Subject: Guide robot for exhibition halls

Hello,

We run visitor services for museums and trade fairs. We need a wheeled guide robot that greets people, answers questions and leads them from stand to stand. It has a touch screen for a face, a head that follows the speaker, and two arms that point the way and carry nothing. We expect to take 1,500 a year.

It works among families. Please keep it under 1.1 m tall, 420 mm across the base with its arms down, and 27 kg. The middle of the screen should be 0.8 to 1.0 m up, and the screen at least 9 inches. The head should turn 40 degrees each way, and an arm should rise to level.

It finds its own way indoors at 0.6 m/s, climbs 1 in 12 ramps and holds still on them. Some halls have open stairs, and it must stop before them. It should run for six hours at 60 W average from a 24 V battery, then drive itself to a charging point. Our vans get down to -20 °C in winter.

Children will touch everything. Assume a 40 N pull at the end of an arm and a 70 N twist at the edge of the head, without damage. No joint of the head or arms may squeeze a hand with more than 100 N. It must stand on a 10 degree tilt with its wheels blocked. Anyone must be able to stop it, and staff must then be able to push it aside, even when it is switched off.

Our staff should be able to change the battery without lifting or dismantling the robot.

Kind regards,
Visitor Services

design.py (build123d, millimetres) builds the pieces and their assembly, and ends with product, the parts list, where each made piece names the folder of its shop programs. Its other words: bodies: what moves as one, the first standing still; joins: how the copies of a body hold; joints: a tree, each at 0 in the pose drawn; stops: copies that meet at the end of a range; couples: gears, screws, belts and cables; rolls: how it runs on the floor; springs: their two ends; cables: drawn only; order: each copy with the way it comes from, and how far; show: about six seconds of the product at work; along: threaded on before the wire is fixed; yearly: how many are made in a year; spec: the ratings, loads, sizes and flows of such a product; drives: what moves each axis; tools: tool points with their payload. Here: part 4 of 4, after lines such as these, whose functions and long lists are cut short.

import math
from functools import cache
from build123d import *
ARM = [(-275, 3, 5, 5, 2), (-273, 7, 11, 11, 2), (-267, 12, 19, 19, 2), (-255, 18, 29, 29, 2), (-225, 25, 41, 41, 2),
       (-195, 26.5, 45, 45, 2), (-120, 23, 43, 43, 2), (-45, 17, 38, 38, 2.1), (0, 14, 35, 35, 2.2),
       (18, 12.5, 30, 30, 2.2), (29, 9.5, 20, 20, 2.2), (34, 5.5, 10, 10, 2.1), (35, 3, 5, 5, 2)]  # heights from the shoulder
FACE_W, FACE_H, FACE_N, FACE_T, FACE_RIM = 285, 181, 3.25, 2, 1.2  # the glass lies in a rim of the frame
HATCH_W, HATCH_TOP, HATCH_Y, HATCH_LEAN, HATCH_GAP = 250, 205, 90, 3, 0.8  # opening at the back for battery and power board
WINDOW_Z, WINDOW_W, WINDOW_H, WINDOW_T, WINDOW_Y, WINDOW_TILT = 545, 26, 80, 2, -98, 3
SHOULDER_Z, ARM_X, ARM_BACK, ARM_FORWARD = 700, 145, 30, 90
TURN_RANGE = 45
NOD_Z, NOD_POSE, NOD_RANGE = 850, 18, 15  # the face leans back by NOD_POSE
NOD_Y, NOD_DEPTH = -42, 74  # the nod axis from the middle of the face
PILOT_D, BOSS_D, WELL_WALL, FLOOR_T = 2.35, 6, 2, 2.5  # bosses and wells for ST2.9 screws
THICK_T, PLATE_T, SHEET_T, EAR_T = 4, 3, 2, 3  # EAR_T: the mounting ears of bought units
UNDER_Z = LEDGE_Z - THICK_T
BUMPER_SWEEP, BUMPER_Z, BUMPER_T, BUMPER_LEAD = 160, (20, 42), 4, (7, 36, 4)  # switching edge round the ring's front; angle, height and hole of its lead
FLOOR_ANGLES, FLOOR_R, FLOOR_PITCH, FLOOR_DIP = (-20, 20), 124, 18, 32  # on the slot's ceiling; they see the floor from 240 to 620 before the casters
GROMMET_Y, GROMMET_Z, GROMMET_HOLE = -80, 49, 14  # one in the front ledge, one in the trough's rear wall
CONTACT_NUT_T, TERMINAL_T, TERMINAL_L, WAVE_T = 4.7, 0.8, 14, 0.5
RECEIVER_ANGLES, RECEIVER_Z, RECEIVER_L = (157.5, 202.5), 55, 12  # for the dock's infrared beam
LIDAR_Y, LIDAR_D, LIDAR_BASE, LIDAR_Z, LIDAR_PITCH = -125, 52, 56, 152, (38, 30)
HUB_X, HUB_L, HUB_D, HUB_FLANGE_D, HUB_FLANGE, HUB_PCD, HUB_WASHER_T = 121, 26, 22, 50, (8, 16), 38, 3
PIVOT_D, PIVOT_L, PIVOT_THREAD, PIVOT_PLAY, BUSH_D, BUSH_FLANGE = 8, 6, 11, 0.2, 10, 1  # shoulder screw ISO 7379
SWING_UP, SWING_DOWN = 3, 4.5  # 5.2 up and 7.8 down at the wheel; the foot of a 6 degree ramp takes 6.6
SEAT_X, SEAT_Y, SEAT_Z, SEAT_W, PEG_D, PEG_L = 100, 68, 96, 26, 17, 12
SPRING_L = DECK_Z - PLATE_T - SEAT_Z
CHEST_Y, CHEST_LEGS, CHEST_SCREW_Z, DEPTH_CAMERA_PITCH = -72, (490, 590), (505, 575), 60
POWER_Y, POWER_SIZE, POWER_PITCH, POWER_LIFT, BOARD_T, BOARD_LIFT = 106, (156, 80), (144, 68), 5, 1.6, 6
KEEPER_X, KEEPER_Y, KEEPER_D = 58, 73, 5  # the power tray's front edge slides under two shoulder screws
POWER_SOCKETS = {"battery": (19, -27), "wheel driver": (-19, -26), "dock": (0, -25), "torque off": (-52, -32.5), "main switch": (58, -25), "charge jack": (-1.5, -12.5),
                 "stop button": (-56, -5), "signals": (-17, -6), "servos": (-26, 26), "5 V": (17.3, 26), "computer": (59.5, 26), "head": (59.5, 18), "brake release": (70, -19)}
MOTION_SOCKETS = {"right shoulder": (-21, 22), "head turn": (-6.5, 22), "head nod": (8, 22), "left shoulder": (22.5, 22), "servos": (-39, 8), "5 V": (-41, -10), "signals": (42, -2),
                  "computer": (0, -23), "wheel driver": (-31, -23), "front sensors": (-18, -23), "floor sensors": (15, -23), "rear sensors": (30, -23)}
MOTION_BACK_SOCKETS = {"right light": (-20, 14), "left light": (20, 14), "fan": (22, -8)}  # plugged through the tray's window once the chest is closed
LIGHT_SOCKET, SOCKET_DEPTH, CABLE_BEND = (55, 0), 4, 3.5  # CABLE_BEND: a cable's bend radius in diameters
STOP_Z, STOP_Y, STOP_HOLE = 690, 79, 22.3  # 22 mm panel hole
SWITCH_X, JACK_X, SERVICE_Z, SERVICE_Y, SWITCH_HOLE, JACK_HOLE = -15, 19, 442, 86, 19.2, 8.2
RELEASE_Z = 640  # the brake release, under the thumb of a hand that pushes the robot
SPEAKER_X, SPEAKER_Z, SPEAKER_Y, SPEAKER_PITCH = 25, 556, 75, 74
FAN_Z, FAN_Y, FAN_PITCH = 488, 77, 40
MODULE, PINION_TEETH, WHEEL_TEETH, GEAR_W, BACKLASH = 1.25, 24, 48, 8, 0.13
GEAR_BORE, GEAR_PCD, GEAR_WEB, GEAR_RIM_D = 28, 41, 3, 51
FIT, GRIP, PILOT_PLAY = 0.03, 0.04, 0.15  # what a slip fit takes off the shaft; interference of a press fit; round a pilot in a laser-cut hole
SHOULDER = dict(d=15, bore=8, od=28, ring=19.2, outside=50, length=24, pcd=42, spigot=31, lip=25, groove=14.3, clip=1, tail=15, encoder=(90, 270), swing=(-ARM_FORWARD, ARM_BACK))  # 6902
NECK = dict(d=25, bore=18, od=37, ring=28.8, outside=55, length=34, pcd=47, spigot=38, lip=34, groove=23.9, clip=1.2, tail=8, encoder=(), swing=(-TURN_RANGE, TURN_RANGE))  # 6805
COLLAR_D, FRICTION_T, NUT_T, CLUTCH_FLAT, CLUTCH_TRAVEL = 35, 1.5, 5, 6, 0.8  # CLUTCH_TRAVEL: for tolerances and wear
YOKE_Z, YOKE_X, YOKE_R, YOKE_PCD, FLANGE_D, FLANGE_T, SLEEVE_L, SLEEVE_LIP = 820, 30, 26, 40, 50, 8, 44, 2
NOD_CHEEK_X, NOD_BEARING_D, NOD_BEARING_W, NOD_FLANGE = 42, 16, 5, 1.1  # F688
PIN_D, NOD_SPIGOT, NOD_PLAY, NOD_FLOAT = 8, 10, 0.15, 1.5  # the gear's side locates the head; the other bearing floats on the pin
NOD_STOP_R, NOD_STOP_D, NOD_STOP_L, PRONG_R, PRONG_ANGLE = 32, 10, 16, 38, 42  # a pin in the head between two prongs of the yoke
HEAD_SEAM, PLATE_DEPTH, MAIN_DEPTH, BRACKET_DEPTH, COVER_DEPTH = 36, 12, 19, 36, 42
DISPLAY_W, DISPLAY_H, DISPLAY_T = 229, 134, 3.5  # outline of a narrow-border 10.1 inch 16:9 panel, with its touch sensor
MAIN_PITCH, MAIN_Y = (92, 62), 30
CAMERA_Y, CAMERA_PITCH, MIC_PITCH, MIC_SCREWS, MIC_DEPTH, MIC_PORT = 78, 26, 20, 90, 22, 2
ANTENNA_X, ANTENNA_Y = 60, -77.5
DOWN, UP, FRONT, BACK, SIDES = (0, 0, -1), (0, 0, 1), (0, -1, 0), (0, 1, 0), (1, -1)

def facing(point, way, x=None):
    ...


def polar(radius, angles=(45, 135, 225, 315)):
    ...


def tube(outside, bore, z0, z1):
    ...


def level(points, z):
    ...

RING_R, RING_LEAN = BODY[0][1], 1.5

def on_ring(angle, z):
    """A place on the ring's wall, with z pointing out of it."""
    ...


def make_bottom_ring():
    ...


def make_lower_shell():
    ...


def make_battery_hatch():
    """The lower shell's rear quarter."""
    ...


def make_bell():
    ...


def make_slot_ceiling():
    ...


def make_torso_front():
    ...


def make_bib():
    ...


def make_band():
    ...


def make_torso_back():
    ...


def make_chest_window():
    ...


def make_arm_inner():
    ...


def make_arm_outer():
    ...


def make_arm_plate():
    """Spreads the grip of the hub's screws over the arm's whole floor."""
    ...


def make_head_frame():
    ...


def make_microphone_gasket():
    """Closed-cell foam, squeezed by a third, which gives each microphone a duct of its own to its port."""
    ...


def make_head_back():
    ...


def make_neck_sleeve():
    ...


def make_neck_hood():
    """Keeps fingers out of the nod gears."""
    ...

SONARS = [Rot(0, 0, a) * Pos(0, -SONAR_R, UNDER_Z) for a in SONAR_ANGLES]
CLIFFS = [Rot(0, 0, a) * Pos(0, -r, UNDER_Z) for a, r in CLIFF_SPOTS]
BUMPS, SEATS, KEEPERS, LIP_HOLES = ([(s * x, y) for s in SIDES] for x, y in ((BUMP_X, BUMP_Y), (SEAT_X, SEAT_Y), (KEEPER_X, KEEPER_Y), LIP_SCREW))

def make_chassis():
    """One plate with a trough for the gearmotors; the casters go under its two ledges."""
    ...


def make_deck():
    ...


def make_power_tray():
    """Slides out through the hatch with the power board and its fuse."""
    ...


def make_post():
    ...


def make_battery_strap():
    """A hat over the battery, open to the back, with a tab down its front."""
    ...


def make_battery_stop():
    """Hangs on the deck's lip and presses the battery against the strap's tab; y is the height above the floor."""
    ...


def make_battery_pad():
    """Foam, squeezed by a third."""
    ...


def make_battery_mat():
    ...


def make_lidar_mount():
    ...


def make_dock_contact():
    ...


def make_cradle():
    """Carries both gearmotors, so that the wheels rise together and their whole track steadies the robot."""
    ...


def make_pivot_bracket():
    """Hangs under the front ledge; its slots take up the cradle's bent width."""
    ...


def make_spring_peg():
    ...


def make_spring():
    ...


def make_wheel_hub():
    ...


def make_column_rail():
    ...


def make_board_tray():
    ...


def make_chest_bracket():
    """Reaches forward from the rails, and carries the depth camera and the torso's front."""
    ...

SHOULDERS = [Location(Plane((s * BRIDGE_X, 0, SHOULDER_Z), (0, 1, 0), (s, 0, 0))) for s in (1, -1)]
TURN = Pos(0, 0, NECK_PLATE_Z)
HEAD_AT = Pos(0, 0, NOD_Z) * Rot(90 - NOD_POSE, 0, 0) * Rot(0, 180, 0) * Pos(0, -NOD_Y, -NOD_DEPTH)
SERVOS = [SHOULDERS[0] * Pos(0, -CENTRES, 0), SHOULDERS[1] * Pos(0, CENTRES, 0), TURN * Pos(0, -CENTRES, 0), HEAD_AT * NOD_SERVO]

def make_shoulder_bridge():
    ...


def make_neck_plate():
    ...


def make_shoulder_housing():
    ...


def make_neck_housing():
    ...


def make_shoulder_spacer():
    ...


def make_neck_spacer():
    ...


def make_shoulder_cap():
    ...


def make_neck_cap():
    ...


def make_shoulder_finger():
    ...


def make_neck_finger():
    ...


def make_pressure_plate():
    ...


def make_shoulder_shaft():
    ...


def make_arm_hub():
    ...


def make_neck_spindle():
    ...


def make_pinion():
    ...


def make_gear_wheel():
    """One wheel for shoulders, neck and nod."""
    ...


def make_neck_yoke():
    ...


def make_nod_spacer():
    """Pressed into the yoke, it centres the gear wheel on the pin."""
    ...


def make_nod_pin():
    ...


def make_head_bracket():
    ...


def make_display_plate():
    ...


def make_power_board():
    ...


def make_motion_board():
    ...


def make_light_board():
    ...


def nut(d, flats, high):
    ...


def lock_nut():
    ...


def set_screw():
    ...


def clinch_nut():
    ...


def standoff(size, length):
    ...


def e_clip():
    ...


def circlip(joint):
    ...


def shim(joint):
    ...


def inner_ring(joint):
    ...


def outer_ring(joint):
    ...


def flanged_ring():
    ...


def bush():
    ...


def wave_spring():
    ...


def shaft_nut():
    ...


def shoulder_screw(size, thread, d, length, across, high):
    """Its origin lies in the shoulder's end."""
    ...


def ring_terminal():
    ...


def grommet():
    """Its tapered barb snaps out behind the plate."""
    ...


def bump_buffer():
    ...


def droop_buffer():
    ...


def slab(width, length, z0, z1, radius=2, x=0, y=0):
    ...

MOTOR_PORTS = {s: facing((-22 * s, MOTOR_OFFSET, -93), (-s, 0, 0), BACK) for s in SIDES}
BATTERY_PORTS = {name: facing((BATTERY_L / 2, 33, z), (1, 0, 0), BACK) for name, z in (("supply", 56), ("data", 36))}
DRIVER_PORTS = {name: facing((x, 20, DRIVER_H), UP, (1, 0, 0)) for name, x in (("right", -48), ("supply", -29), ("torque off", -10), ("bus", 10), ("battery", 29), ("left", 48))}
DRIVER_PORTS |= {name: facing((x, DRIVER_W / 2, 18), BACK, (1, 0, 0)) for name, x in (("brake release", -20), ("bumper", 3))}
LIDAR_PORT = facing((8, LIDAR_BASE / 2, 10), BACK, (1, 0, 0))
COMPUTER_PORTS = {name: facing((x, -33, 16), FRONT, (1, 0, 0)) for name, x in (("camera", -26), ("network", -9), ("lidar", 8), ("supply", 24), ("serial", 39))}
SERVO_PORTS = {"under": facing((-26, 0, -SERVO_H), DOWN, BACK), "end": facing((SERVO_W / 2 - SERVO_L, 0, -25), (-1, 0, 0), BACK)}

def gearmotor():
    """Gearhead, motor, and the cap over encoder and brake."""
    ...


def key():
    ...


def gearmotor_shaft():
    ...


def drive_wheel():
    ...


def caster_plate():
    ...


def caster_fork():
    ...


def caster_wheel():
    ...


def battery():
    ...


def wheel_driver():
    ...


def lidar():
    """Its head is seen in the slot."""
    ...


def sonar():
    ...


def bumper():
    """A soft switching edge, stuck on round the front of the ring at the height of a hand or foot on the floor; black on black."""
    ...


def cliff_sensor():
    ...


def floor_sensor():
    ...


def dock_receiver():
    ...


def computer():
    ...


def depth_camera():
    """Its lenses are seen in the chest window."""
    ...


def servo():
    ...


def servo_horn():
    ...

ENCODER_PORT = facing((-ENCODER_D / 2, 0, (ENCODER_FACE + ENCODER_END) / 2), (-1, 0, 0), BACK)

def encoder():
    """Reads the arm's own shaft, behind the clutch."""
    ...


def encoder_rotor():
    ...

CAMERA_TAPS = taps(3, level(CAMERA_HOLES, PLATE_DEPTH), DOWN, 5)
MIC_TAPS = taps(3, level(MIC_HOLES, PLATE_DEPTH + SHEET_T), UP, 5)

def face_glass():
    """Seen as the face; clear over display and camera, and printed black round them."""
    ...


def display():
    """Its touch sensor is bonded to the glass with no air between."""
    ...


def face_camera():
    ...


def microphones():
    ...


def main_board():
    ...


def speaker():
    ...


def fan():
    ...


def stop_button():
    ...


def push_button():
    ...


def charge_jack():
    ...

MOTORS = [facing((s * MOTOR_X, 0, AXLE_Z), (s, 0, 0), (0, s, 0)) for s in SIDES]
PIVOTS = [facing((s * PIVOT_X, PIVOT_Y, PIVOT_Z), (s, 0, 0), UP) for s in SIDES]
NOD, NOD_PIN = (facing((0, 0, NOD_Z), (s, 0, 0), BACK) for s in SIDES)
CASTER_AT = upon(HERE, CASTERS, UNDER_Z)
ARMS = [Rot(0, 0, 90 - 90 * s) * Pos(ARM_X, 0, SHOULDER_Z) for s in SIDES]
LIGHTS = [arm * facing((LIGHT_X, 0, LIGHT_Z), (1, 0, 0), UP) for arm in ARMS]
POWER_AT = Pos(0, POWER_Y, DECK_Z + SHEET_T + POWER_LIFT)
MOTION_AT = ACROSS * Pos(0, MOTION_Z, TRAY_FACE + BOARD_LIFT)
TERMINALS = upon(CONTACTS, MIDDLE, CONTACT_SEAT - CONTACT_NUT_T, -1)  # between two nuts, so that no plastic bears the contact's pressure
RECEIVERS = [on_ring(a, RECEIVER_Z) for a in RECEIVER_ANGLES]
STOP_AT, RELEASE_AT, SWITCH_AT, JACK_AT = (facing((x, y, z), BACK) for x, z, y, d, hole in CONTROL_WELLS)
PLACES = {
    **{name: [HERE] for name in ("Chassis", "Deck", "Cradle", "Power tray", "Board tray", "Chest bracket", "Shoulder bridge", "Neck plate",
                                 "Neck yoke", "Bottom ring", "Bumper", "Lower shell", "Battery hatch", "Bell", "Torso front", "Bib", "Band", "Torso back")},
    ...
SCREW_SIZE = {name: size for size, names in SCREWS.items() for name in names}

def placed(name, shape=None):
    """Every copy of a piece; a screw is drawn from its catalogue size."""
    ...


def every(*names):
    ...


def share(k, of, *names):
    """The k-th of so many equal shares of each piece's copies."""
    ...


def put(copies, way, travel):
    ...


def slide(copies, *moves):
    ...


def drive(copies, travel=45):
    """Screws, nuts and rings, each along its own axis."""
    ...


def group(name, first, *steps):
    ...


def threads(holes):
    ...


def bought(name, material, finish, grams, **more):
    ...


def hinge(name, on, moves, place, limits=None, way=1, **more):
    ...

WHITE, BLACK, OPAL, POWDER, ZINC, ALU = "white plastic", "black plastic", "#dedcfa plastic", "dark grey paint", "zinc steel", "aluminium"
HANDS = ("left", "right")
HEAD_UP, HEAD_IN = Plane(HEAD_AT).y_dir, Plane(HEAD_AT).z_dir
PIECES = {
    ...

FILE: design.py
    "Face glass": bought("toughened cover glass 2 mm, cut to shape", "glass", BLACK, 225),
    "Display": bought("10.1 inch 16:9 display panel 1366 x 768 with capacitive touch sensor, 12 V 4 W", "glass", BLACK, 180),
    "Face camera": bought("HD camera module 5 V, USB", "PC", BLACK, 6, threads=threads(CAMERA_TAPS)),
    "Microphone array": bought("six-microphone array 5 V, USB", "ABS", BLACK, 15, threads=threads(MIC_TAPS)),
    "Main board": bought("Android computer module 12 V 8 W with Wi-Fi and 2 x 6 W amplifier", "FR4", "green plastic", 80),
    **{name: {"bought": size} for name, size in SCREW_SIZE.items()},
}

SERVO_UNITS = [*(share(k, 2, "Servo", "Servo horn") for k in range(2)), every("Turn servo", "Turn servo horn"), every("Nod servo", "Nod servo horn")]
CARRIED = ("bearing inner", "shim", "finger", "circlip")
BODIES = {"base": [], "cradle": [*every("Cradle", "Gearmotor", "Motor screw, thread lock", "Pivot bush"), *share(0, 2, "Spring peg", "Peg screw, thread lock")]}
for k, hand in enumerate(HANDS):
    BODIES[f"{hand} wheel"] = share(k, 2, "Gearmotor shaft", "Shaft key", "Wheel hub", "Hub washer", "Hub screw, thread lock", "Drive wheel", "Wheel screw, thread lock")
    BODIES[f"{hand} arm"] = [f"Gear wheel-{k + 1}", *share(k, 2, "Shoulder shaft", *(f"Shoulder {name}" for name in CARRIED), "Friction washer", "Pressure plate", "Wave spring",
                                                           "Clutch nut", "Arm encoder rotor", "Arm hub", "Hub set screw, thread lock", "Arm inner", "Arm outer", "Arm plate", "Arm hub screw, nylon patch", "Light board", "Light screw", "Arm screw")]
BODIES["neck"] = ["Gear wheel-3", "Gear wheel-4", *every("Nod pin", "Pin clip"),
                  *every("Neck spindle", *(f"Neck {name}" for name in CARRIED), "Neck sleeve", "Neck hood", "Hood screw", "Neck yoke", "Yoke screw, thread lock",
                         "Neck gear screw, thread lock", "Nod gear screw, thread lock", "Nod spacer", "Nod bearing inner")]
BODIES["head"] = [*every("Nod servo", "Microphone gasket"), *share(3, 4, "Servo screw"), *share(2, 3, "Board screw"),
                  *every("Face glass", "Head frame", "Head back", "Display plate", "Head bracket", "Display", "Face camera", "Microphone array", "Antenna", "Main standoff", "Bracket standoff", "Cover standoff",
                         "Main board", "Face camera screw", "Microphone screw", "Frame screw", "Bracket screw", "Cover screw", "Nod bearing outer",
                         "Nod stop", "Stop screw, thread lock")]
SERVO_AXES = ("left shoulder", "right shoulder", "head turn", "head nod")
for k, axis in enumerate(SERVO_AXES):
    BODIES[f"{axis} pinion"] = [SERVO_UNITS[k][1], *share(k, 4, "Pinion", "Pinion screw, thread lock")]
    BODIES[f"caster {k + 1} fork"], BODIES[f"caster {k + 1} wheel"] = [f"Caster fork-{k + 1}"], [f"Caster wheel-{k + 1}"]

JOINTS = [hinge("head turn", "base", "neck", TURN, (-TURN_RANGE, TURN_RANGE)), hinge("head nod", "neck", "head", NOD, (-NOD_RANGE, NOD_RANGE)),
          hinge("head turn pinion", "base", "head turn pinion", SERVOS[2]), hinge("head nod pinion", "head", "head nod pinion", SERVOS[3]),
          hinge("suspension", "base", "cradle", PIVOTS[0], (-SWING_DOWN, SWING_UP), holds_by="load")]
for k, (hand, s) in enumerate(zip(HANDS, SIDES)):
    JOINTS += [hinge(f"{hand} wheel", "cradle", f"{hand} wheel", MOTORS[k], way=s),
               hinge(f"{hand} shoulder", "base", f"{hand} arm", SHOULDERS[k], (-ARM_BACK, ARM_FORWARD), -s),
               hinge(f"{hand} shoulder pinion", "base", f"{hand} shoulder pinion", SERVOS[k], way=-s)]
for k in range(4):
    JOINTS += [hinge(f"caster {k + 1} swivel", "base", f"caster {k + 1} fork", CASTER_AT[k]),
               hinge(f"caster {k + 1} wheel", f"caster {k + 1} fork", f"caster {k + 1} wheel", PLACES["Caster wheel"][k])]


def servo_steps(k, entry):
    """A servo comes to its plate and is screwed on."""
    return entry + drive(share(k, 4, "Servo screw"))


def pinion_steps(k):
    return drive([f"Pinion-{k + 1}"], 20) + drive(share(k, 4, "Pinion screw, thread lock"))


def cartridge_steps(name, k, of, way, away):
    """Bearings into their housing, and the housing onto its plate."""
    outer, inner = share(k, of, f"{name} bearing outer"), share(k, of, f"{name} bearing inner")
    steps = group(f"{name} cartridge {k + 1}", share(k, of, f"{name} housing"), put([outer[0], inner[0]], -way, 45), put(share(k, of, f"{name} spacer"), -way, 45),
                  put([outer[1], inner[1]], -way, 20), put(share(k, of, f"{name} cap"), -way, 10))
    return steps + slide([f"@{name} cartridge {k + 1}"], way * -8, away) + drive(share(k, of, f"{name} housing screw, thread lock"))


def shaft_end_steps(name, k, of, way, away):
    return [step for part in ("shim", "finger", "circlip") for step in slide(share(k, of, f"{name} {part}"), way * -18, away)]


def shoulder_steps(k):
    out, washers = Vector(SIDES[k], 0, 0), share(k, 2, "Friction washer")
    clutch = [washers[0], f"Gear wheel-{k + 1}", washers[1], *share(k, 2, "Pressure plate", "Wave spring", "Clutch nut")]
    return (cartridge_steps("Shoulder", k, 2, out, (0, 0, 70)) + put([f"Shoulder shaft-{k + 1}"], out, 50) + shaft_end_steps("Shoulder", k, 2, out, (0, 0, 70))
            + slide(share(k, 2, "Arm encoder", "Arm encoder rotor"), out * -14, (0, 0, 70)) + drive(share(k, 2, "Encoder screw, thread lock"))
            + servo_steps(k, slide(SERVO_UNITS[k], out * -14, (0, -90, 0))) + [step for copy in clutch for step in put([copy], out, 50)] + pinion_steps(k))


def wheel_drive_steps(k):
    """A gearmotor slides up into the cradle, and takes its hub."""
    out = (SIDES[k], 0, 0)
    return (slide([f"Pivot bush-{k + 1}"], Vector(out) * -8, (0, 0, -30)) + put(share(k, 2, "Gearmotor", "Gearmotor shaft"), DOWN, 110) + drive(share(k, 2, "Motor screw, thread lock"))
            + put([f"Shaft key-{k + 1}"], (0, SIDES[k], 0), 90) + put([f"Wheel hub-{k + 1}"], out, 35) + drive([f"Hub washer-{k + 1}"]) + drive([f"Hub screw, thread lock-{k + 1}"]))


def arm_steps(k):
    out, name = (SIDES[k], 0, 0), f"{HANDS[k]} arm unit"
    return (group(name, [f"Arm hub-{k + 1}"], put([f"Arm inner-{k + 1}"], out, 40), put([f"Arm plate-{k + 1}"], out, 20), drive(share(k, 2, "Arm hub screw, nylon patch")),
                  put([f"Light board-{k + 1}"], out, 20), drive(share(k, 2, "Light screw")), put([f"Arm outer-{k + 1}"], out, 20), drive(share(k, 2, "Arm screw")))
            + put([f"@{name}"], out, 50) + drive([f"Hub set screw, thread lock-{k + 1}"], 100))


ORDER = [
    {"put": ["Chassis-1"]},
    # drives and casters
    *put(every("Droop buffer"), UP, 50),
    *group("drive unit", ["Cradle-1"], put(share(0, 2, "Spring peg"), UP, 50), drive(share(0, 2, "Peg screw, thread lock"), 80), wheel_drive_steps(0), wheel_drive_steps(1)),
    *put(["@drive unit"], UP, 110), *put(every("Pivot bracket"), DOWN, 60), *drive(every("Pivot bolt"), 70), *drive(every("Pivot nut"), 20), *drive(every("Pivot screw, thread lock"), 70),
    *drive(every("Drive wheel")), *drive(every("Wheel screw, thread lock")),
    *(step for k in range(4) for step in put(share(k, 4, "Caster plate", "Caster fork", "Caster wheel"), DOWN, 80)), *drive(every("Caster screw, thread lock"), 70),
    *put(every("Ultrasonic sensor", "Cliff sensor"), DOWN, 80), *drive(every("Sensor screw"), 70),
    # supply and deck
    *drive(every("Grommet"), 15), *put(["Wheel driver-1"], UP, 80), *drive(every("Driver screw, thread lock"), 80), *put(["Battery mat-1"], UP, 80), *put(["Battery strap-1"], UP, 100),
    *drive(every("Strap screw, thread lock"), 100), *put(every("Post"), UP, 100), *drive(share(0, 2, "Post screw, thread lock"), 80), *put(every("Spring"), UP, 80),
    *group("lidar unit", ["Lidar mount-1"], put(["Lidar-1"], UP, 30), drive(every("Lidar screw"))),
    *group("column", ["Deck-1"], put(every("Column rail"), UP, 30), drive(every("Rail screw, thread lock")), put(["@lidar unit"], DOWN, 50), drive(every("Mount screw")),
           drive(every("Tray keeper")), put(every("Bump buffer") + share(1, 2, "Spring peg"), DOWN, 20), drive(every("Buffer screw, thread lock") + share(1, 2, "Peg screw, thread lock"))),
    *put(["@column"], UP, 40), *drive(share(1, 2, "Post screw, thread lock")),
    # base shells
    *group("ring", ["Bottom ring-1"], drive(every("Dock contact", "Dock receiver")), drive(share(0, 2, "Contact nut") + every("Receiver nut")),
           drive(every("Ring terminal")), drive(every("Contact washer")), drive(share(1, 2, "Contact nut")), put(["Bumper-1"], FRONT, 60)),
    *put(["@ring"], DOWN, 80), *drive(every("Ring screw"), 80), *put(["Lower shell-1"], UP, 580), *drive(every("Shell screw"), 60),
    *group("ceiling", ["Slot ceiling-1"], put(every("Floor sensor"), UP, 20), drive(every("Floor sensor screw"))),
    *group("bell unit", ["Bell-1"], put(["@ceiling"], DOWN, 30), drive(every("Ceiling screw"))), *put(["@bell unit"], UP, 430), *drive(every("Bell screw"), 230),
    # through the hatch
    *group("power unit", ["Power tray-1"], put(every("Power standoff"), DOWN, 25), put(["Power board-1"], UP, 20), drive(share(0, 3, "Board screw"))),
    *group("padded stop", ["Battery stop-1"], put(["Battery pad-1"], FRONT, 10)),
    *put(["@power unit"], BACK, 130), *put(["Battery-1"], BACK, 130), *put(["@padded stop"], BACK, 50), *drive(every("Lip screw"), 60),
    *put(["Battery hatch-1"], BACK, 90), *drive(every("Hatch screw"), 60),
    # column
    *group("tray", ["Board tray-1"], put(every("Motion standoff"), BACK, 15), put(["Computer-1"], FRONT, 20), drive(every("Computer screw")),
           put(["Motion board-1"], FRONT, 40), drive(share(1, 3, "Board screw"))),
    *put(["@tray"], FRONT, 40), *drive(every("Tray screw")),
    *group("shoulders", ["Shoulder bridge-1"], shoulder_steps(0), shoulder_steps(1)), *put(["@shoulders"], UP, 30), *drive(every("Bridge screw, thread lock"), 110),
    *group("spindle", ["Neck spindle-1"], put(["Gear wheel-3"], DOWN, 70), drive(every("Neck gear screw, thread lock"), 60)),
    *group("neck unit", ["Neck plate-1"], drive(every("Tie nut"), 15), cartridge_steps("Neck", 0, 1, Vector(UP), (0, 0, -40)),
           servo_steps(2, put(SERVO_UNITS[2], DOWN, 60)), put(["@spindle"], UP, 60), shaft_end_steps("Neck", 0, 1, Vector(UP), (0, 0, -20)), pinion_steps(2)),
    *put(["@neck unit"], UP, 70), *drive(every("Tie screw")),
    # torso and arms
    *group("front", ["Torso front-1"], put(["Bib-1"], FRONT, 120), drive(every("Bib screw"), 70), put(["Chest window-1"], FRONT, 15)),
    *group("chest", ["Chest bracket-1"], put(["Depth camera-1"], FRONT, 20), drive(every("Depth camera screw"), 120), put(["Band-1"], FRONT, 110), drive(every("Band screw"), 120),
           put(["@front"], FRONT, 120), drive(every("Front screw"), 120)),
    *put(["@chest"], FRONT, 230), *drive(every("Chest screw"), 80),
    *arm_steps(0), *arm_steps(1), *put(["Neck sleeve-1"], UP, 50),
    *group("back", ["Torso back-1"], put(every("Speaker", "Fan"), FRONT, 90), drive(every("Speaker screw", "Fan screw"), 90),
           drive(every("Stop button", "Release button", "Main switch", "Charge jack")), drive(every("Stop button nut", "Release button nut", "Main switch nut", "Jack nut"), 90)),
    *put(["@back"], BACK, 120), *drive(every("Back screw", "Seam screw"), 70),
    # neck and head
    *group("nod unit", ["Head bracket-1"], *(put([f"Nod bearing outer-{k + 1}", f"Nod bearing inner-{k + 1}"], (s, 0, 0), 15) for k, s in enumerate(SIDES)),
           servo_steps(3, put(SERVO_UNITS[3], (-1, 0, 0), 20)), pinion_steps(3), put(["Nod stop-1"], HEAD_IN, 30), drive(every("Stop screw, thread lock"))),
    *group("nod joint", ["Neck yoke-1"], drive(["Nod spacer-1"], 20), drive(["Gear wheel-4"], 20), drive(every("Nod gear screw, thread lock")), put(every("Neck hood"), (1, 0, 0), 70),
           drive(every("Hood screw")), put(["@nod unit"], HEAD_UP, 80), put(["Nod pin-1"], (-1, 0, 0), 140), put(["Pin clip-1", "Pin clip-3"], BACK, 60), put(["Pin clip-2"], UP, 25)),
    *put(["@nod joint"], UP, 20), *drive(every("Yoke screw, thread lock"), 130),
    *group("head boards", ["Display plate-1"], put(every("Main standoff", "Bracket standoff", "Cover standoff", "Face camera"), -HEAD_IN, 35), drive(every("Face camera screw")),
           put(["Microphone array-1"], HEAD_IN, 40), drive(every("Microphone screw")), put(["Microphone gasket-1"], HEAD_UP, 10),
           put(["Main board-1"], HEAD_IN, 30), drive(share(2, 3, "Board screw"))),
    *group("touch screen", ["Face glass-1"], put(["Display-1"], HEAD_IN, 10)),
    *group("face", ["Head frame-1"], put(every("Antenna"), HEAD_IN, 45), put(["@head boards"], HEAD_IN, 45), drive(every("Frame screw")), put(["@touch screen"], -HEAD_IN, 15)),
    *put(["@face"], -HEAD_IN, 60), *drive(every("Bracket screw"), 90),
    *put(["Head back-1"], HEAD_IN, 100), *drive(every("Cover screw"), 90),
]


# ================================================================ cables, all
def cable(d, *way, finish="black rubber"):
    """A cable through rounded corners; a body's name holds for the corners after it."""
    body, bodies, corners, through = "base", [], [], []
    for item in way:
        if isinstance(item, str):
            body = item
        else:
            bodies.append(body)
            corners.append(Vector(item))
    runs = [(b - a).normalized() for a, b in zip(corners, corners[1:])]
    for body, corner, before, after in zip(bodies, corners, runs[:1] + runs, runs + runs[-1:]):
        reach = CABLE_BEND * d * (after - before).length / (after + before).length
        ends = [(corner - before * reach, before), (corner + after * reach, after)] if reach > 0.2 else [(corner, after)]
        through += [[body, [round(v, 2) for v in at], [round(v, 4) for v in run]] for at, run in ends]
    return {"d": d, "finish": finish, "through": through}


def on(place, *points):
    return [(place * Pos(point)).position for point in points]


def out_of(port, length):
    """From the floor of a socket to the first corner."""
    return on(port, (0, 0, -SOCKET_DEPTH), (0, 0, length))


def into(port, length):
    return out_of(port, length)[::-1]


def header(board_at, at):
    return board_at * Pos(*at, BOARD_T + SOCKET_DEPTH + 1)


POWER = {name: header(POWER_AT, at) for name, at in POWER_SOCKETS.items()}
POWER_EDGE = {name: POWER_AT * facing((POWER_SOCKETS[name][0], POWER_SOCKETS[name][1] - 7, BOARD_T + 2.6), FRONT, (1, 0, 0))
              for name in ("battery", "main switch", "wheel driver", "dock", "torque off")}

MOTION = {name: header(MOTION_AT, at) for name, at in MOTION_SOCKETS.items()}
MOTION_BACK = {name: header(MOTION_AT * Pos(*at, BOARD_T) * Rot(180, 0, 0), (0, 0)) for name, at in MOTION_BACK_SOCKETS.items()}
BATTERY = {name: PLACES["Battery"][0] * port for name, port in BATTERY_PORTS.items()}
COMPUTER = {name: PLACES["Computer"][0] * port for name, port in COMPUTER_PORTS.items()}
DRIVER = {name: PLACES["Wheel driver"][0] * port for name, port in DRIVER_PORTS.items()}
OVER_MOTORS, UNDER_DECK, IN_BELL, UNDER_TRAY, SENSOR_Z = 151, 164, 300, 430, UNDER_Z - 10  # heights at which the loom runs
OVER_BOARD = HATCH_TOP + 1  # the leads of the power board's upright plugs lie flat under the hatch's edge
RISER_Y, REAR_RISER_Y, RED = 14, 44, "red rubber"


def riser(x, z, socket, length=28):
    """From under the deck up the column to a socket of the motion board."""
    corner, end = into(MOTION[socket], length)
    return [(x, RISER_Y, z), (x, RISER_Y, IN_BELL), (corner.X, corner.Y, UNDER_TRAY), corner, end]


def from_power(socket, *way, rise):
    """From an upright plug of the power board flat forward by these points (x, y), and at the last one up the column to this height."""
    floor = out_of(POWER[socket], 1)[0]
    return [floor, *level([(floor.X, floor.Y), *way], OVER_BOARD), (*way[-1], rise)]


def to_driver(port):
    """From over the cradle down to a socket of the wheel driver."""
    corner, end = into(DRIVER[port], 36)
    return [(corner.X, -62, OVER_MOTORS), corner, end]


def through_neck(angle):
    """Up the spindle's bore; the cable twists between its two ends."""
    (x, y), = polar(5, [angle])
    return [(x, y, 665), (x, y, 690), "neck", (x, y, YOKE_Z + 4)]


def to_main_board(x):
    """In a loop before the nod pin, to the row of sockets on the main board."""
    return ["head", *on(HEAD_AT, (x, NOD_Y - 6, 53), (x, MAIN_Y - 27, 51), (x, MAIN_Y - 27, MAIN_DEPTH + 8))]


CABLES = [
    # 24 V
    cable(5, *out_of(BATTERY["supply"], 19), (94, 98, 161), (72, 70, 161), (56, 42, OVER_MOTORS), (19, 42, OVER_MOTORS), *into(POWER_EDGE["battery"], 30), finish=RED),
    cable(5, *out_of(POWER_EDGE["main switch"], 30), (58, REAR_RISER_Y, 250), (58, 62, 285), (22, 62, 325), (SWITCH_X, 34, 390), (SWITCH_X, 34, SERVICE_Z), *on(SWITCH_AT, (0, 0, -28)), finish=RED),
    cable(5, *out_of(POWER_EDGE["wheel driver"], 31), (-19, 42, OVER_MOTORS), *to_driver("supply"), finish=RED),
    cable(3.5, *from_power("charge jack", (-1.5, REAR_RISER_Y), rise=265), (JACK_X, 42, IN_BELL), (JACK_X, 42, 360), (JACK_X, 54, 400), (JACK_X, 54, SERVICE_Z), *on(JACK_AT, (0, 0, -13)), finish=RED),
    cable(3.5, *from_power("stop button", (-31, 64), (-31, REAR_RISER_Y), rise=IN_BELL), (-28, 44, 500), (-30, 36, 540), (-30, 30, 600), (-22, 25, 640),
          (0, STOP_Y - 25, 660), (0, STOP_Y - 25, STOP_Z - 9.5), finish="yellow rubber"),
    cable(2, *out_of(POWER_EDGE["torque off"], 8), (-26, 58.5, 186), (-24, 56, UNDER_DECK + 3), (-7, 50, UNDER_DECK + 3), (-7, -30, UNDER_DECK + 3), *to_driver("torque off"), finish="yellow rubber"),
    cable(3, *from_power("brake release", (58, 54), rise=228), (50, 58, 245), (31, 58, 262), (31, 47, IN_BELL), (31, 47, 590),
          (4, SERVICE_Y - 24, 612), (4, SERVICE_Y - 24, RELEASE_Z - 7), finish=RED),
    cable(3, (-4, SERVICE_Y - 24, RELEASE_Z - 7), (-4, SERVICE_Y - 24, 612), (-14, 46, 590), (-22, 40, 500), (-22, 40, 340), (-19, RISER_Y + 6, IN_BELL), (-19, RISER_Y + 6, UNDER_DECK + 3),
          (-20, -76, UNDER_DECK + 3), *into(DRIVER["brake release"], 22), finish=RED),
    # 12 V and 5 V
    cable(3.5, *from_power("computer", (26, 92), (26, REAR_RISER_Y), rise=IN_BELL - 20), *into(COMPUTER["supply"], 50), finish=RED),
    cable(3.5, *from_power("head", (31, 86), (31, 32), rise=230), (4, 24, IN_BELL - 25), (4, 24, 640), *through_neck(54), *to_main_board(-6), finish=RED),
    cable(3.5, *from_power("servos", (-26, REAR_RISER_Y), rise=250), (-27, 30, IN_BELL), (-31, 4, 400), (MOTION_SOCKETS["servos"][0], -47.6, 470), *into(MOTION["servos"], 45), finish=RED),
    cable(3, *from_power("5 V", (8, 30), rise=225), (-4, 4, IN_BELL - 30), (-20, 0, 325), (-46, -36, 400), *into(MOTION["5 V"], 34), finish=RED),
    cable(3, *out_of(MOTION_BACK["fan"], 22), (16, 30, 520), (0, 44, FAN_Z), (0, FAN_Y - 10, FAN_Z)),
    # data
    cable(3, *out_of(COMPUTER["serial"], 14), (39, -28, 462), (39, -28, 490), (10, -28, 515), *into(MOTION["computer"], 28)),
    cable(3, *to_driver("bus")[::-1], *riser(-26, UNDER_DECK - 4, "wheel driver")),
    cable(3, *out_of(BATTERY["data"], 12), (88, 96, OVER_MOTORS - 2), (84, 50, OVER_MOTORS - 2), *to_driver("battery")),
    cable(4, *from_power("signals", (-9, REAR_RISER_Y), rise=IN_BELL + 20), (28, 24, 375), (52, -38, 440), *into(MOTION["signals"], 36)),
    cable(4, *out_of(PLACES["Lidar"][0] * LIDAR_PORT, RISER_Y - LIDAR_Y - LIDAR_BASE / 2), (8, RISER_Y, IN_BELL), *into(COMPUTER["lidar"], 50)),
    cable(4, (0, CHEST_Y, WINDOW_Z), (0, -48, WINDOW_Z), (-26, -48, 490), (-26, -48, 452), *into(COMPUTER["camera"], 24)),
    cable(4, *out_of(COMPUTER["network"], 26), (-9, 24, 450), (-9, 24, 640), *through_neck(126), *to_main_board(6), finish="blue rubber"),
    # bumper
    cable(2, *on(on_ring(*BUMPER_LEAD[:2]), (0, 0, 0), (0, 0, -16)), (3, -140, SENSOR_Z), (3, GROMMET_Y, SENSOR_Z), *into(DRIVER["bumper"], 18), finish="yellow rubber"),
    # floor and range sensors, in three chains
    *(cable(3, *on(outer, (-10 * s, 0, -10), (-30 * s, 0, -10)), (99 * s, -120, SENSOR_Z), (78 * s, -153, SENSOR_Z), *on(inner, (20 * s, 0, -10), (10 * s, 0, -10)))
      for outer, inner, s in zip(CLIFFS[2::-2], SONARS[3:], SIDES)),
    *(cable(3, *on(outer, (-10 * s, 0, -10), (-16 * s, 0, -10)), *on(CLIFFS[1], (16 * s, 0, -10), (10 * s, 0, -10))) for outer, s in zip(SONARS[3:], SIDES)),
    cable(3, *on(CLIFFS[1], (0, 5, -10)), (0, GROMMET_Y, SENSOR_Z), (0, GROMMET_Y, UNDER_DECK - 6), *riser(-12, UNDER_DECK - 6, "front sensors")),
    *(cable(3, *on(outer, (10 * s, 0, -19), (24 * s, 0, -19)), (64 * s, 156, UNDER_Z - 19), (34 * s, 160, UNDER_Z - 19), *on(SONARS[1], (-18 * s, 0, -19), (-10 * s, 0, -19)))
      for outer, s in zip(SONARS[0:3:2], SIDES)),
    cable(3, *on(SONARS[1], (0, 7, -10)), *on(CLIFFS[3], (0, -5, -10))),
    cable(3, *on(CLIFFS[3], (0, 5, -10), (0, 30, -10)), (0, 86, GROMMET_Z - 2.5), (0, 30, GROMMET_Z - 2.5), (0, 30, OVER_MOTORS - 2), *riser(26, UNDER_DECK + 2, "rear sensors")),
    cable(3, *on(PLACES["Floor sensor"][0], (FLOOR_PITCH / 2 + 4.5, 0, 6), (30, 0, 6)), *on(PLACES["Floor sensor"][1], (-30, 0, 6), (-FLOOR_PITCH / 2 - 4.5, 0, 6))),
    cable(3, *on(PLACES["Floor sensor"][1], (0, 6, 6), (0, 60, 6)), *riser(16, IN_BELL - 50, "floor sensors")),
    # head servos
    cable(3.5, *out_of(MOTION["head turn"], 24), (-6.5, -26.6, 642), *into(SERVOS[2] * SERVO_PORTS["under"], 22)),
    cable(3.5, *out_of(MOTION["head nod"], 24), (8, -26.6, 640), *through_neck(270), "head", *on(HEAD_AT, (0, NOD_Y - 6, 48), (0, -10, 64), (10, 62, 66)),
          *into(SERVOS[3] * SERVO_PORTS["end"], 18)),
    # inside the head
    cable(1, "head", *on(HEAD_AT, (70, MAIN_Y, FACE_T + DISPLAY_T), (70, MAIN_Y, MAIN_DEPTH + 4), (49, MAIN_Y, MAIN_DEPTH + 4)), finish="white plastic"),
    cable(2, "head", *on(HEAD_AT, (0, CAMERA_Y - 4.5, PLATE_DEPTH), (0, CAMERA_Y - 4.5, MAIN_DEPTH + 4), (0, MAIN_Y + 34, MAIN_DEPTH + 4))),
    cable(3, "head", *on(HEAD_AT, (12, CAMERA_Y - 3, MAIN_DEPTH + 4), (12, MAIN_Y + 34, MAIN_DEPTH + 4))),
]
for k, (hand, s) in enumerate(zip(HANDS, SIDES)):
    CABLES += [
        cable(5, "cradle", *out_of(MOTORS[k] * MOTOR_PORTS[s], 22), "base", (22 * s, -44, 124), *into(DRIVER[hand], 24), finish="orange rubber"),
        cable(2.5, *on(TERMINALS[k], (0, TERMINAL_L, 1.8), (0, TERMINAL_L + 14, 1.8)), (12 * s, 134, GROMMET_Z - 4), (2 * s, 66, GROMMET_Z + 1.5), (2 * s, 37, GROMMET_Z + 1.5),
              *into(POWER_EDGE["dock"] * Pos(2 * s, 0, 0), 37), finish=RED if s > 0 else "black rubber"),
        cable(3, *on(RECEIVERS[k], (0, 0, -RECEIVER_L), (0, 0, -RECEIVER_L - 13)), *on(SONARS[2 * k], (22 * s, 0, -11), (10 * s, 0, -11))),
        cable(1.1, "head", *on(HEAD_AT, (ANTENNA_X * s, ANTENNA_Y, FACE_T + FLOOR_T + 0.5), (ANTENNA_X * s, ANTENNA_Y, MAIN_DEPTH + 4),
                               (30 * s, MAIN_Y - 50, MAIN_DEPTH + 4), (30 * s, MAIN_Y - 33, MAIN_DEPTH + 4))),
        cable(3.5, *out_of(MOTION[f"{hand} shoulder"], 23), *into(SERVOS[k] * SERVO_PORTS["under"], 22)),
        cable(3, *out_of(SHOULDERS[k] * ENCODER_PORT, 35), *into(SERVOS[k] * SERVO_PORTS["end"], 12)),
        cable(3, *out_of(MOTION_BACK[f"{hand} light"], 14), (24 * s, 16, 640), (34 * s, 0, 672), (34 * s, 0, SHOULDER_Z), (60 * s, 0, SHOULDER_Z), f"{hand} arm",
              *on(ARMS[k], (-16, 0, 0), (4, 0, 0), (4, 0, -35), (12, 0, -92)), *into(header(LIGHTS[k], LIGHT_SOCKET), 12)),
        cable(3, (SPEAKER_X * s, SPEAKER_Y - 21, SPEAKER_Z), (SPEAKER_X * s, 40, SPEAKER_Z), (15 * s, 28, 620), (15 * s, 14, 645), *through_neck(270 + 72 * s), *to_main_board(-16 * s)),
    ]


if __name__ == "__main__":
    assembly = Compound(children=[
        *placed("Chassis", make_chassis()),  # Chassis
        *placed("Deck", make_deck()),  # Deck
        *placed("Cradle", make_cradle()),  # Cradle
        *placed("Power tray", make_power_tray()),  # Power tray
        *placed("Board tray", make_board_tray()),  # Board tray
        *placed("Chest bracket", make_chest_bracket()),  # Chest bracket
        *placed("Shoulder bridge", make_shoulder_bridge()),  # Shoulder bridge
        *placed("Neck plate", make_neck_plate()),  # Neck plate
        *placed("Neck yoke", make_neck_yoke()),  # Neck yoke
        *placed("Bottom ring", make_bottom_ring()),  # Bottom ring
        *placed("Lower shell", make_lower_shell()),  # Lower shell
        *placed("Battery hatch", make_battery_hatch()),  # Battery hatch
        *placed("Bell", make_bell()),  # Bell
        *placed("Torso front", make_torso_front()),  # Torso front
        *placed("Bib", make_bib()),  # Bib
        *placed("Band", make_band()),  # Band
        *placed("Torso back", make_torso_back()),  # Torso back
        *placed("Wheel hub", make_wheel_hub()),  # Wheel hub
        *placed("Pivot bracket", make_pivot_bracket()),  # Pivot bracket
        *placed("Spring peg", make_spring_peg()),  # Spring peg
        *placed("Nod pin", make_nod_pin()),  # Nod pin
        *placed("Spring", make_spring()),  # Spring
        *placed("Battery mat", make_battery_mat()),  # Battery mat
        *placed("Battery pad", make_battery_pad()),  # Battery pad
        *placed("Battery strap", make_battery_strap()),  # Battery strap
        *placed("Battery stop", make_battery_stop()),  # Battery stop
        *placed("Post", make_post()),  # Post
        *placed("Lidar mount", make_lidar_mount()),  # Lidar mount
        *placed("Power board", make_power_board()),  # Power board
        *placed("Dock contact", make_dock_contact()),  # Dock contact
        *placed("Slot ceiling", make_slot_ceiling()),  # Slot ceiling
        *placed("Column rail", make_column_rail()),  # Column rail
        *placed("Motion board", make_motion_board()),  # Motion board
        *placed("Chest window", make_chest_window()),  # Chest window
        *placed("Pinion", make_pinion()),  # Pinion
        *placed("Gear wheel", make_gear_wheel()),  # Gear wheel
        *placed("Shoulder housing", make_shoulder_housing()),  # Shoulder housing
        *placed("Shoulder cap", make_shoulder_cap()),  # Shoulder cap
        *placed("Shoulder spacer", make_shoulder_spacer()),  # Shoulder spacer
        *placed("Shoulder finger", make_shoulder_finger()),  # Shoulder finger
        *placed("Neck housing", make_neck_housing()),  # Neck housing
        *placed("Neck cap", make_neck_cap()),  # Neck cap
        *placed("Neck spacer", make_neck_spacer()),  # Neck spacer
        *placed("Neck finger", make_neck_finger()),  # Neck finger
        *placed("Shoulder shaft", make_shoulder_shaft()),  # Shoulder shaft
        *placed("Pressure plate", make_pressure_plate()),  # Pressure plate
        *placed("Arm hub", make_arm_hub()),  # Arm hub
        *placed("Arm inner", make_arm_inner()),  # Arm inner
        *placed("Arm outer", make_arm_outer()),  # Arm outer
        *placed("Arm plate", make_arm_plate()),  # Arm plate
        *placed("Light board", make_light_board()),  # Light board
        *placed("Neck spindle", make_neck_spindle()),  # Neck spindle
        *placed("Neck sleeve", make_neck_sleeve()),  # Neck sleeve
        *placed("Neck hood", make_neck_hood()),  # Neck hood
        *placed("Nod spacer", make_nod_spacer()),  # Nod spacer
        *placed("Head frame", make_head_frame()),  # Head frame
        *placed("Head back", make_head_back()),  # Head back
        *placed("Microphone gasket", make_microphone_gasket()),  # Microphone gasket
        *placed("Display plate", make_display_plate()),  # Display plate
        *placed("Head bracket", make_head_bracket()),  # Head bracket
        *placed("Gearmotor", gearmotor()),  # Gearmotor
        *placed("Gearmotor shaft", gearmotor_shaft()),  # Gearmotor shaft
        *placed("Shaft key", key()),  # Shaft key
        *placed("Hub washer", tube(16, 4.3, 0, HUB_WASHER_T)),  # Hub washer
        *placed("Drive wheel", drive_wheel()),  # Drive wheel
        *placed("Pivot bush", bush()),  # Pivot bush
        *placed("Pin clip", e_clip()),  # Pin clip
        *placed("Droop buffer", droop_buffer()),  # Droop buffer
        *placed("Pivot bolt", shoulder_screw(6, PIVOT_THREAD, PIVOT_D - FIT, PIVOT_L, 13, 5.5)),  # Pivot bolt
        *placed("Tray keeper", shoulder_screw(3, 4, KEEPER_D, SHEET_T + 0.2, 9, 2)),  # Tray keeper
        *placed("Pivot nut", lock_nut()),  # Pivot nut
        *placed("Bump buffer", bump_buffer()),  # Bump buffer
        *placed("Caster plate", caster_plate()),  # Caster plate
        *placed("Caster fork", caster_fork()),  # Caster fork
        *placed("Caster wheel", caster_wheel()),  # Caster wheel
        *placed("Ultrasonic sensor", sonar()),  # Ultrasonic sensor
        *placed("Bumper", bumper()),  # Bumper
        *placed("Cliff sensor", cliff_sensor()),  # Cliff sensor
        *placed("Floor sensor", floor_sensor()),  # Floor sensor
        *placed("Wheel driver", wheel_driver()),  # Wheel driver
        *placed("Battery", battery()),  # Battery
        *placed("Grommet", grommet()),  # Grommet
        *placed("Lidar", lidar()),  # Lidar
        *placed("Power standoff", standoff(3, POWER_LIFT + SHEET_T)),  # Power standoff
        *placed("Contact nut", nut(5, 8, CONTACT_NUT_T)),  # Contact nut
        *placed("Dock receiver", dock_receiver()),  # Dock receiver
        *placed("Receiver nut", nut(8, 13, 4)),  # Receiver nut
        *placed("Ring terminal", ring_terminal()),  # Ring terminal
        *placed("Contact washer", tube(10, 5.3, 0, WAVE_T)),  # Contact washer
        *placed("Computer", computer()),  # Computer
        *placed("Motion standoff", standoff(3, BOARD_LIFT + SHEET_T)),  # Motion standoff
        *placed("Depth camera", depth_camera()),  # Depth camera
        *placed("Speaker", speaker()),  # Speaker
        *placed("Fan", fan()),  # Fan
        *placed("Stop button", stop_button()),  # Stop button
        *placed("Stop button nut", nut(22, 25, 3)),  # Stop button nut
        *placed("Release button", push_button()),  # Release button
        *placed("Release button nut", nut(19, 22, 3)),  # Release button nut
        *placed("Main switch", push_button()),  # Main switch
        *placed("Main switch nut", nut(19, 22, 3)),  # Main switch nut
        *placed("Charge jack", charge_jack()),  # Charge jack
        *placed("Jack nut", nut(8, 13, 4)),  # Jack nut
        *placed("Servo", servo()),  # Servo
        *placed("Servo horn", servo_horn()),  # Servo horn
        *placed("Turn servo", servo()),  # Turn servo
        *placed("Turn servo horn", servo_horn()),  # Turn servo horn
        *placed("Nod servo", servo()),  # Nod servo
        *placed("Nod servo horn", servo_horn()),  # Nod servo horn
        *placed("Shoulder bearing outer", outer_ring(SHOULDER)),  # Shoulder bearing outer
        *placed("Shoulder bearing inner", inner_ring(SHOULDER)),  # Shoulder bearing inner
        *placed("Shoulder shim", shim(SHOULDER)),  # Shoulder shim
        *placed("Shoulder circlip", circlip(SHOULDER)),  # Shoulder circlip
        *placed("Neck bearing outer", outer_ring(NECK)),  # Neck bearing outer
        *placed("Neck bearing inner", inner_ring(NECK)),  # Neck bearing inner
        *placed("Neck shim", shim(NECK)),  # Neck shim
        *placed("Neck circlip", circlip(NECK)),  # Neck circlip
        *placed("Friction washer", tube(COLLAR_D, GEAR_BORE, 0, FRICTION_T)),  # Friction washer
        *placed("Wave spring", wave_spring()),  # Wave spring
        *placed("Clutch nut", shaft_nut()),  # Clutch nut
        *placed("Arm encoder", encoder()),  # Arm encoder
        *placed("Arm encoder rotor", encoder_rotor()),  # Arm encoder rotor
        *placed("Tie nut", clinch_nut()),  # Tie nut
        *placed("Hub set screw, thread lock", set_screw()),  # Hub set screw, thread lock
        *placed("Nod stop", tube(NOD_STOP_D, 5, 0, NOD_STOP_L)),  # Nod stop
        *placed("Nod bearing outer", flanged_ring()),  # Nod bearing outer
        *placed("Nod bearing inner", tube(10.6, PIN_D, 0, NOD_BEARING_W)),  # Nod bearing inner
        *placed("Face glass", face_glass()),  # Face glass
        *placed("Display", display()),  # Display
        *placed("Face camera", face_camera()),  # Face camera
        *placed("Microphone array", microphones()),  # Microphone array
        *placed("Antenna", slab(40, 9, 0, 0.5, 1)),  # Antenna
        *placed("Main standoff", standoff(3, MAIN_DEPTH - PLATE_DEPTH)),  # Main standoff
        *placed("Bracket standoff", standoff(4, BRACKET_DEPTH - PLATE_DEPTH)),  # Bracket standoff
        *placed("Cover standoff", standoff(3, COVER_DEPTH - PLATE_DEPTH)),  # Cover standoff
        *placed("Main board", main_board()),  # Main board
        *placed("Motor screw, thread lock"),  # Motor screw, thread lock
        *placed("Hub screw, thread lock"),  # Hub screw, thread lock
        *placed("Wheel screw, thread lock"),  # Wheel screw, thread lock
        *placed("Pivot screw, thread lock"),  # Pivot screw, thread lock
        *placed("Buffer screw, thread lock"),  # Buffer screw, thread lock
        *placed("Peg screw, thread lock"),  # Peg screw, thread lock
        *placed("Caster screw, thread lock"),  # Caster screw, thread lock
        *placed("Sensor screw"),  # Sensor screw
        *placed("Driver screw, thread lock"),  # Driver screw, thread lock
        *placed("Strap screw, thread lock"),  # Strap screw, thread lock
        *placed("Post screw, thread lock"),  # Post screw, thread lock
        *placed("Lidar screw"),  # Lidar screw
        *placed("Mount screw"),  # Mount screw
        *placed("Board screw"),  # Board screw
        *placed("Ring screw"),  # Ring screw
        *placed("Shell screw"),  # Shell screw
        *placed("Lip screw"),  # Lip screw
        *placed("Hatch screw"),  # Hatch screw
        *placed("Floor sensor screw"),  # Floor sensor screw
        *placed("Ceiling screw"),  # Ceiling screw
        *placed("Bell screw"),  # Bell screw
        *placed("Rail screw, thread lock"),  # Rail screw, thread lock
        *placed("Bridge screw, thread lock"),  # Bridge screw, thread lock
        *placed("Tray screw"),  # Tray screw
        *placed("Chest screw"),  # Chest screw
        *placed("Computer screw"),  # Computer screw
        *placed("Depth camera screw"),  # Depth camera screw
        *placed("Bib screw"),  # Bib screw
        *placed("Band screw"),  # Band screw
        *placed("Front screw"),  # Front screw
        *placed("Speaker screw"),  # Speaker screw
        *placed("Fan screw"),  # Fan screw
        *placed("Back screw"),  # Back screw
        *placed("Seam screw"),  # Seam screw
        *placed("Servo screw"),  # Servo screw
        *placed("Pinion screw, thread lock"),  # Pinion screw, thread lock
        *placed("Shoulder housing screw, thread lock"),  # Shoulder housing screw, thread lock
        *placed("Neck housing screw, thread lock"),  # Neck housing screw, thread lock
        *placed("Encoder screw, thread lock"),  # Encoder screw, thread lock
        *placed("Tie screw"),  # Tie screw
        *placed("Arm hub screw, nylon patch"),  # Arm hub screw, nylon patch
        *placed("Light screw"),  # Light screw
        *placed("Arm screw"),  # Arm screw
        *placed("Yoke screw, thread lock"),  # Yoke screw, thread lock
        *placed("Neck gear screw, thread lock"),  # Neck gear screw, thread lock
        *placed("Nod gear screw, thread lock"),  # Nod gear screw, thread lock
        *placed("Hood screw"),  # Hood screw
        *placed("Stop screw, thread lock"),  # Stop screw, thread lock
        *placed("Face camera screw"),  # Face camera screw
        *placed("Microphone screw"),  # Microphone screw
        *placed("Frame screw"),  # Frame screw
        *placed("Bracket screw"),  # Bracket screw
        *placed("Cover screw"),  # Cover screw
    ])

product = {
    "name": "Wheeled guide robot",
    "yearly": 1500,
    "pieces": PIECES,
    "bodies": BODIES,
    "joins": [
        *([copy, sheet, "press"] for name, sheet in (("Power standoff", "Power tray-1"), ("Motion standoff", "Board tray-1"), ("Main standoff", "Display plate-1"),
                                                     ("Bracket standoff", "Display plate-1"), ("Cover standoff", "Display plate-1"), ("Tie nut", "Neck plate-1"),
                                                     ("Nod spacer", "Neck yoke-1"), ("Pivot bush", "Cradle-1")) for copy in every(name)),
        *([copy, base, "glue"] for name, base in (("Chest window", "Torso front-1"), ("Face glass", "Head frame-1"), ("Display", "Face glass-1"), ("Antenna", "Head frame-1"),
                                                  ("Battery pad", "Battery stop-1"), ("Battery mat", "Chassis-1"), ("Droop buffer", "Chassis-1"),
                                                  ("Bumper", "Bottom ring-1"), ("Microphone gasket", "Microphone array-1"), ("Nod bearing outer", "Head bracket-1")) for copy in every(name)),
    ],
    "joints": JOINTS,
    "couples": [{"follows": f"{axis} pinion", "drive": axis, "ratio": (1 if axis == "head nod" else -1) * WHEEL_TEETH / PINION_TEETH,
                 "between": [f"Pinion-{k + 1}", f"Gear wheel-{k + 1}"]} for k, axis in enumerate(SERVO_AXES)],
    "stops": [{"joint": "suspension", "at": SWING_UP, "between": ["Cradle-1", "Bump buffer-1"]}, {"joint": "suspension", "at": -SWING_DOWN, "between": ["Gearmotor-1", "Droop buffer-1"]}],
    "springs": [{"copy": f"Spring-{k + 1}", "from": ["cradle", [x, y, SEAT_Z]], "to": ["base", [x, y, SEAT_Z + SPRING_L]]} for k, (x, y) in enumerate(SEATS)],

    "drives": [
        # The brakes hold 1.8 N m at each wheel, twice what a 6 degree ramp asks. The speed is what the motors can give;
        # the controller caps the robot at 0.6 m/s forward, at 0.4 near mapped stairs, and at 0.1 backward or before it touches anyone.
        *({"joint": f"{hand} wheel", "by": share(k, 2, "Gearmotor", "Gearmotor shaft"), "rated": 4.5, "peak": 9, "speed": 600, "brake": True} for k, hand in enumerate(HANDS)),
        *({"joint": f"{hand} shoulder", "by": SERVO_UNITS[k], "rated": 1.5, "peak": 2, "speed": 60} for k, hand in enumerate(HANDS)),
        # The turn's servo is limited to 1.5 A, which gives 5 N m at the joint. Its clutch slips at 6 N m there, and lets a twisted head run to the stop finger.
        {"joint": "head turn", "by": SERVO_UNITS[2], "rated": 3, "peak": 5, "speed": 60},
        # The nod's clutch slips at 1.5 N m at the joint, three times the head's moment; both together squeeze with under 90 N in the gap over the shoulders.
        {"joint": "head nod", "by": SERVO_UNITS[3], "rated": 1.5, "peak": 1.5, "speed": 30},
    ],
    "tools": [{"on": f"Arm outer-{k + 1}", "at": [s * (ARM_X + 1), 0, SHOULDER_Z + ARM[0][0]], "payload_kg": 0} for k, s in enumerate(SIDES)],  # the arms only gesture
    "rolls": {"along": [0, -1, 0], "wheels": [*([f"{hand} wheel", f"Drive wheel-{k + 1}"] for k, hand in enumerate(HANDS)),
                                              *([f"caster {k + 1} wheel", f"Caster wheel-{k + 1}"] for k in range(4))]},
    # Rails, all from the power board:
    #   24 V, 12 A: battery (20 Ah), 15 A fuse, main switch. The dock contacts and the jack charge it, each through a 5 A fuse and a diode of its own.
    #   24 V release, 0.4 A: from before the main switch, through a 1 A fuse and the hold-to-run button on the back, to the wheel driver's brake-release input.
    #     It opens both brakes while it is held, with the robot stopped or switched off, and feeds no motor. The robot shuts down with a tenth of its charge left
    #     for this; a charger in the jack feeds it too.
    #   24 V drive, 10 A: behind a soft-starting MOSFET and a 16 A relay in series, each cut by one contact of the stop button. The MOSFET also needs
    #     the motion board's enable, which is given again only after a reset on the screen. It feeds the servo converter and the wheel driver,
    #     which is set to draw 7 A at most; the motors take their peak of 7.6 A each only at low speed.
    #   12 V servo, 5 A: through the motion board to the four servos, which draw 4.3 A at their peaks together.
    #   12 V, 3.5 A: navigation computer; main board in the head with display and speakers.
    #   5 V, 0.8 A: motion board, sensors, arm lights, fan.
    # Dock, jack, battery and drive voltages and the stop button's state: one cable to the motion board, which gives no enable while the jack is live.
    # Each gearmotor with its encoder and brake: one cable to the wheel driver, which hangs on the motion board's base bus (RS-485), as the battery's gauge does.
    # The stop button also opens the driver's torque-off line, which drops the brakes.
    # Bumper: two cores to the driver's safety-edge input, which bars forward drive while the edge is pressed or its lead is broken.
    # Each servo, with its driver and encoder inside: one cable with supply and servo bus from the motion board; the nod's runs through the neck.
    # Each arm's encoder: on the servo bus, from its servo's second socket.
    # Ultrasonic, cliff and floor sensors and dock receivers: three chains on the base bus. Lidar and depth camera: USB to the computer.
    # Arm lights: a MOSFET each on the motion board, through the hollow shoulder shafts. Fan: 5 V from the motion board.
    # Display, camera, microphones, speakers and antennas: main board, which talks to the computer by Ethernet through the neck.
    # Without power the wheels' brakes are on, the arms hang, and the head may sink to its stop.
    "cables": CABLES,
    # Service: behind the hatch, two screws free the battery and the tray with power board and fuse, and both slide out backward, plugged in:
    # the heavy plugs enter the board from its front edge, and the leads of the low upright ones are tied flat, 1 below the hatch's edge.
    # Motion board, computer, shoulder and neck drives lie behind the torso's shells;
    # main board and nod drive behind the head's back. The wheels come off once the ring is off, and the chassis,
    # with gearmotors and driver, drops out by the four lower post screws.
    "order": ORDER,
    "show": [
        {"light": True, "seconds": 0.3},
        {"move": {"roll": 450, "left shoulder": -20, "right shoulder": 25}, "seconds": 1.5},
        {"move": {"head nod": NOD_RANGE, "left shoulder": 0, "right shoulder": 0}, "seconds": 0.9},
        {"move": {"head nod": 0, "head turn": 40, "left shoulder": 85}, "seconds": 1.5},
        {"move": {"head turn": -40, "left shoulder": 0, "right shoulder": 85}, "seconds": 1.5},
        {"move": {"head turn": 0, "right shoulder": 0, "roll": 750}, "seconds": 1.5},
    ],
    "spec": {"size": [2 * RING_R + BUMPER_T, 2 * RING_R + BUMPER_T, 1000], "grams": 24000, "volts": 24, "watts": 60, "run_hours": 6},
}
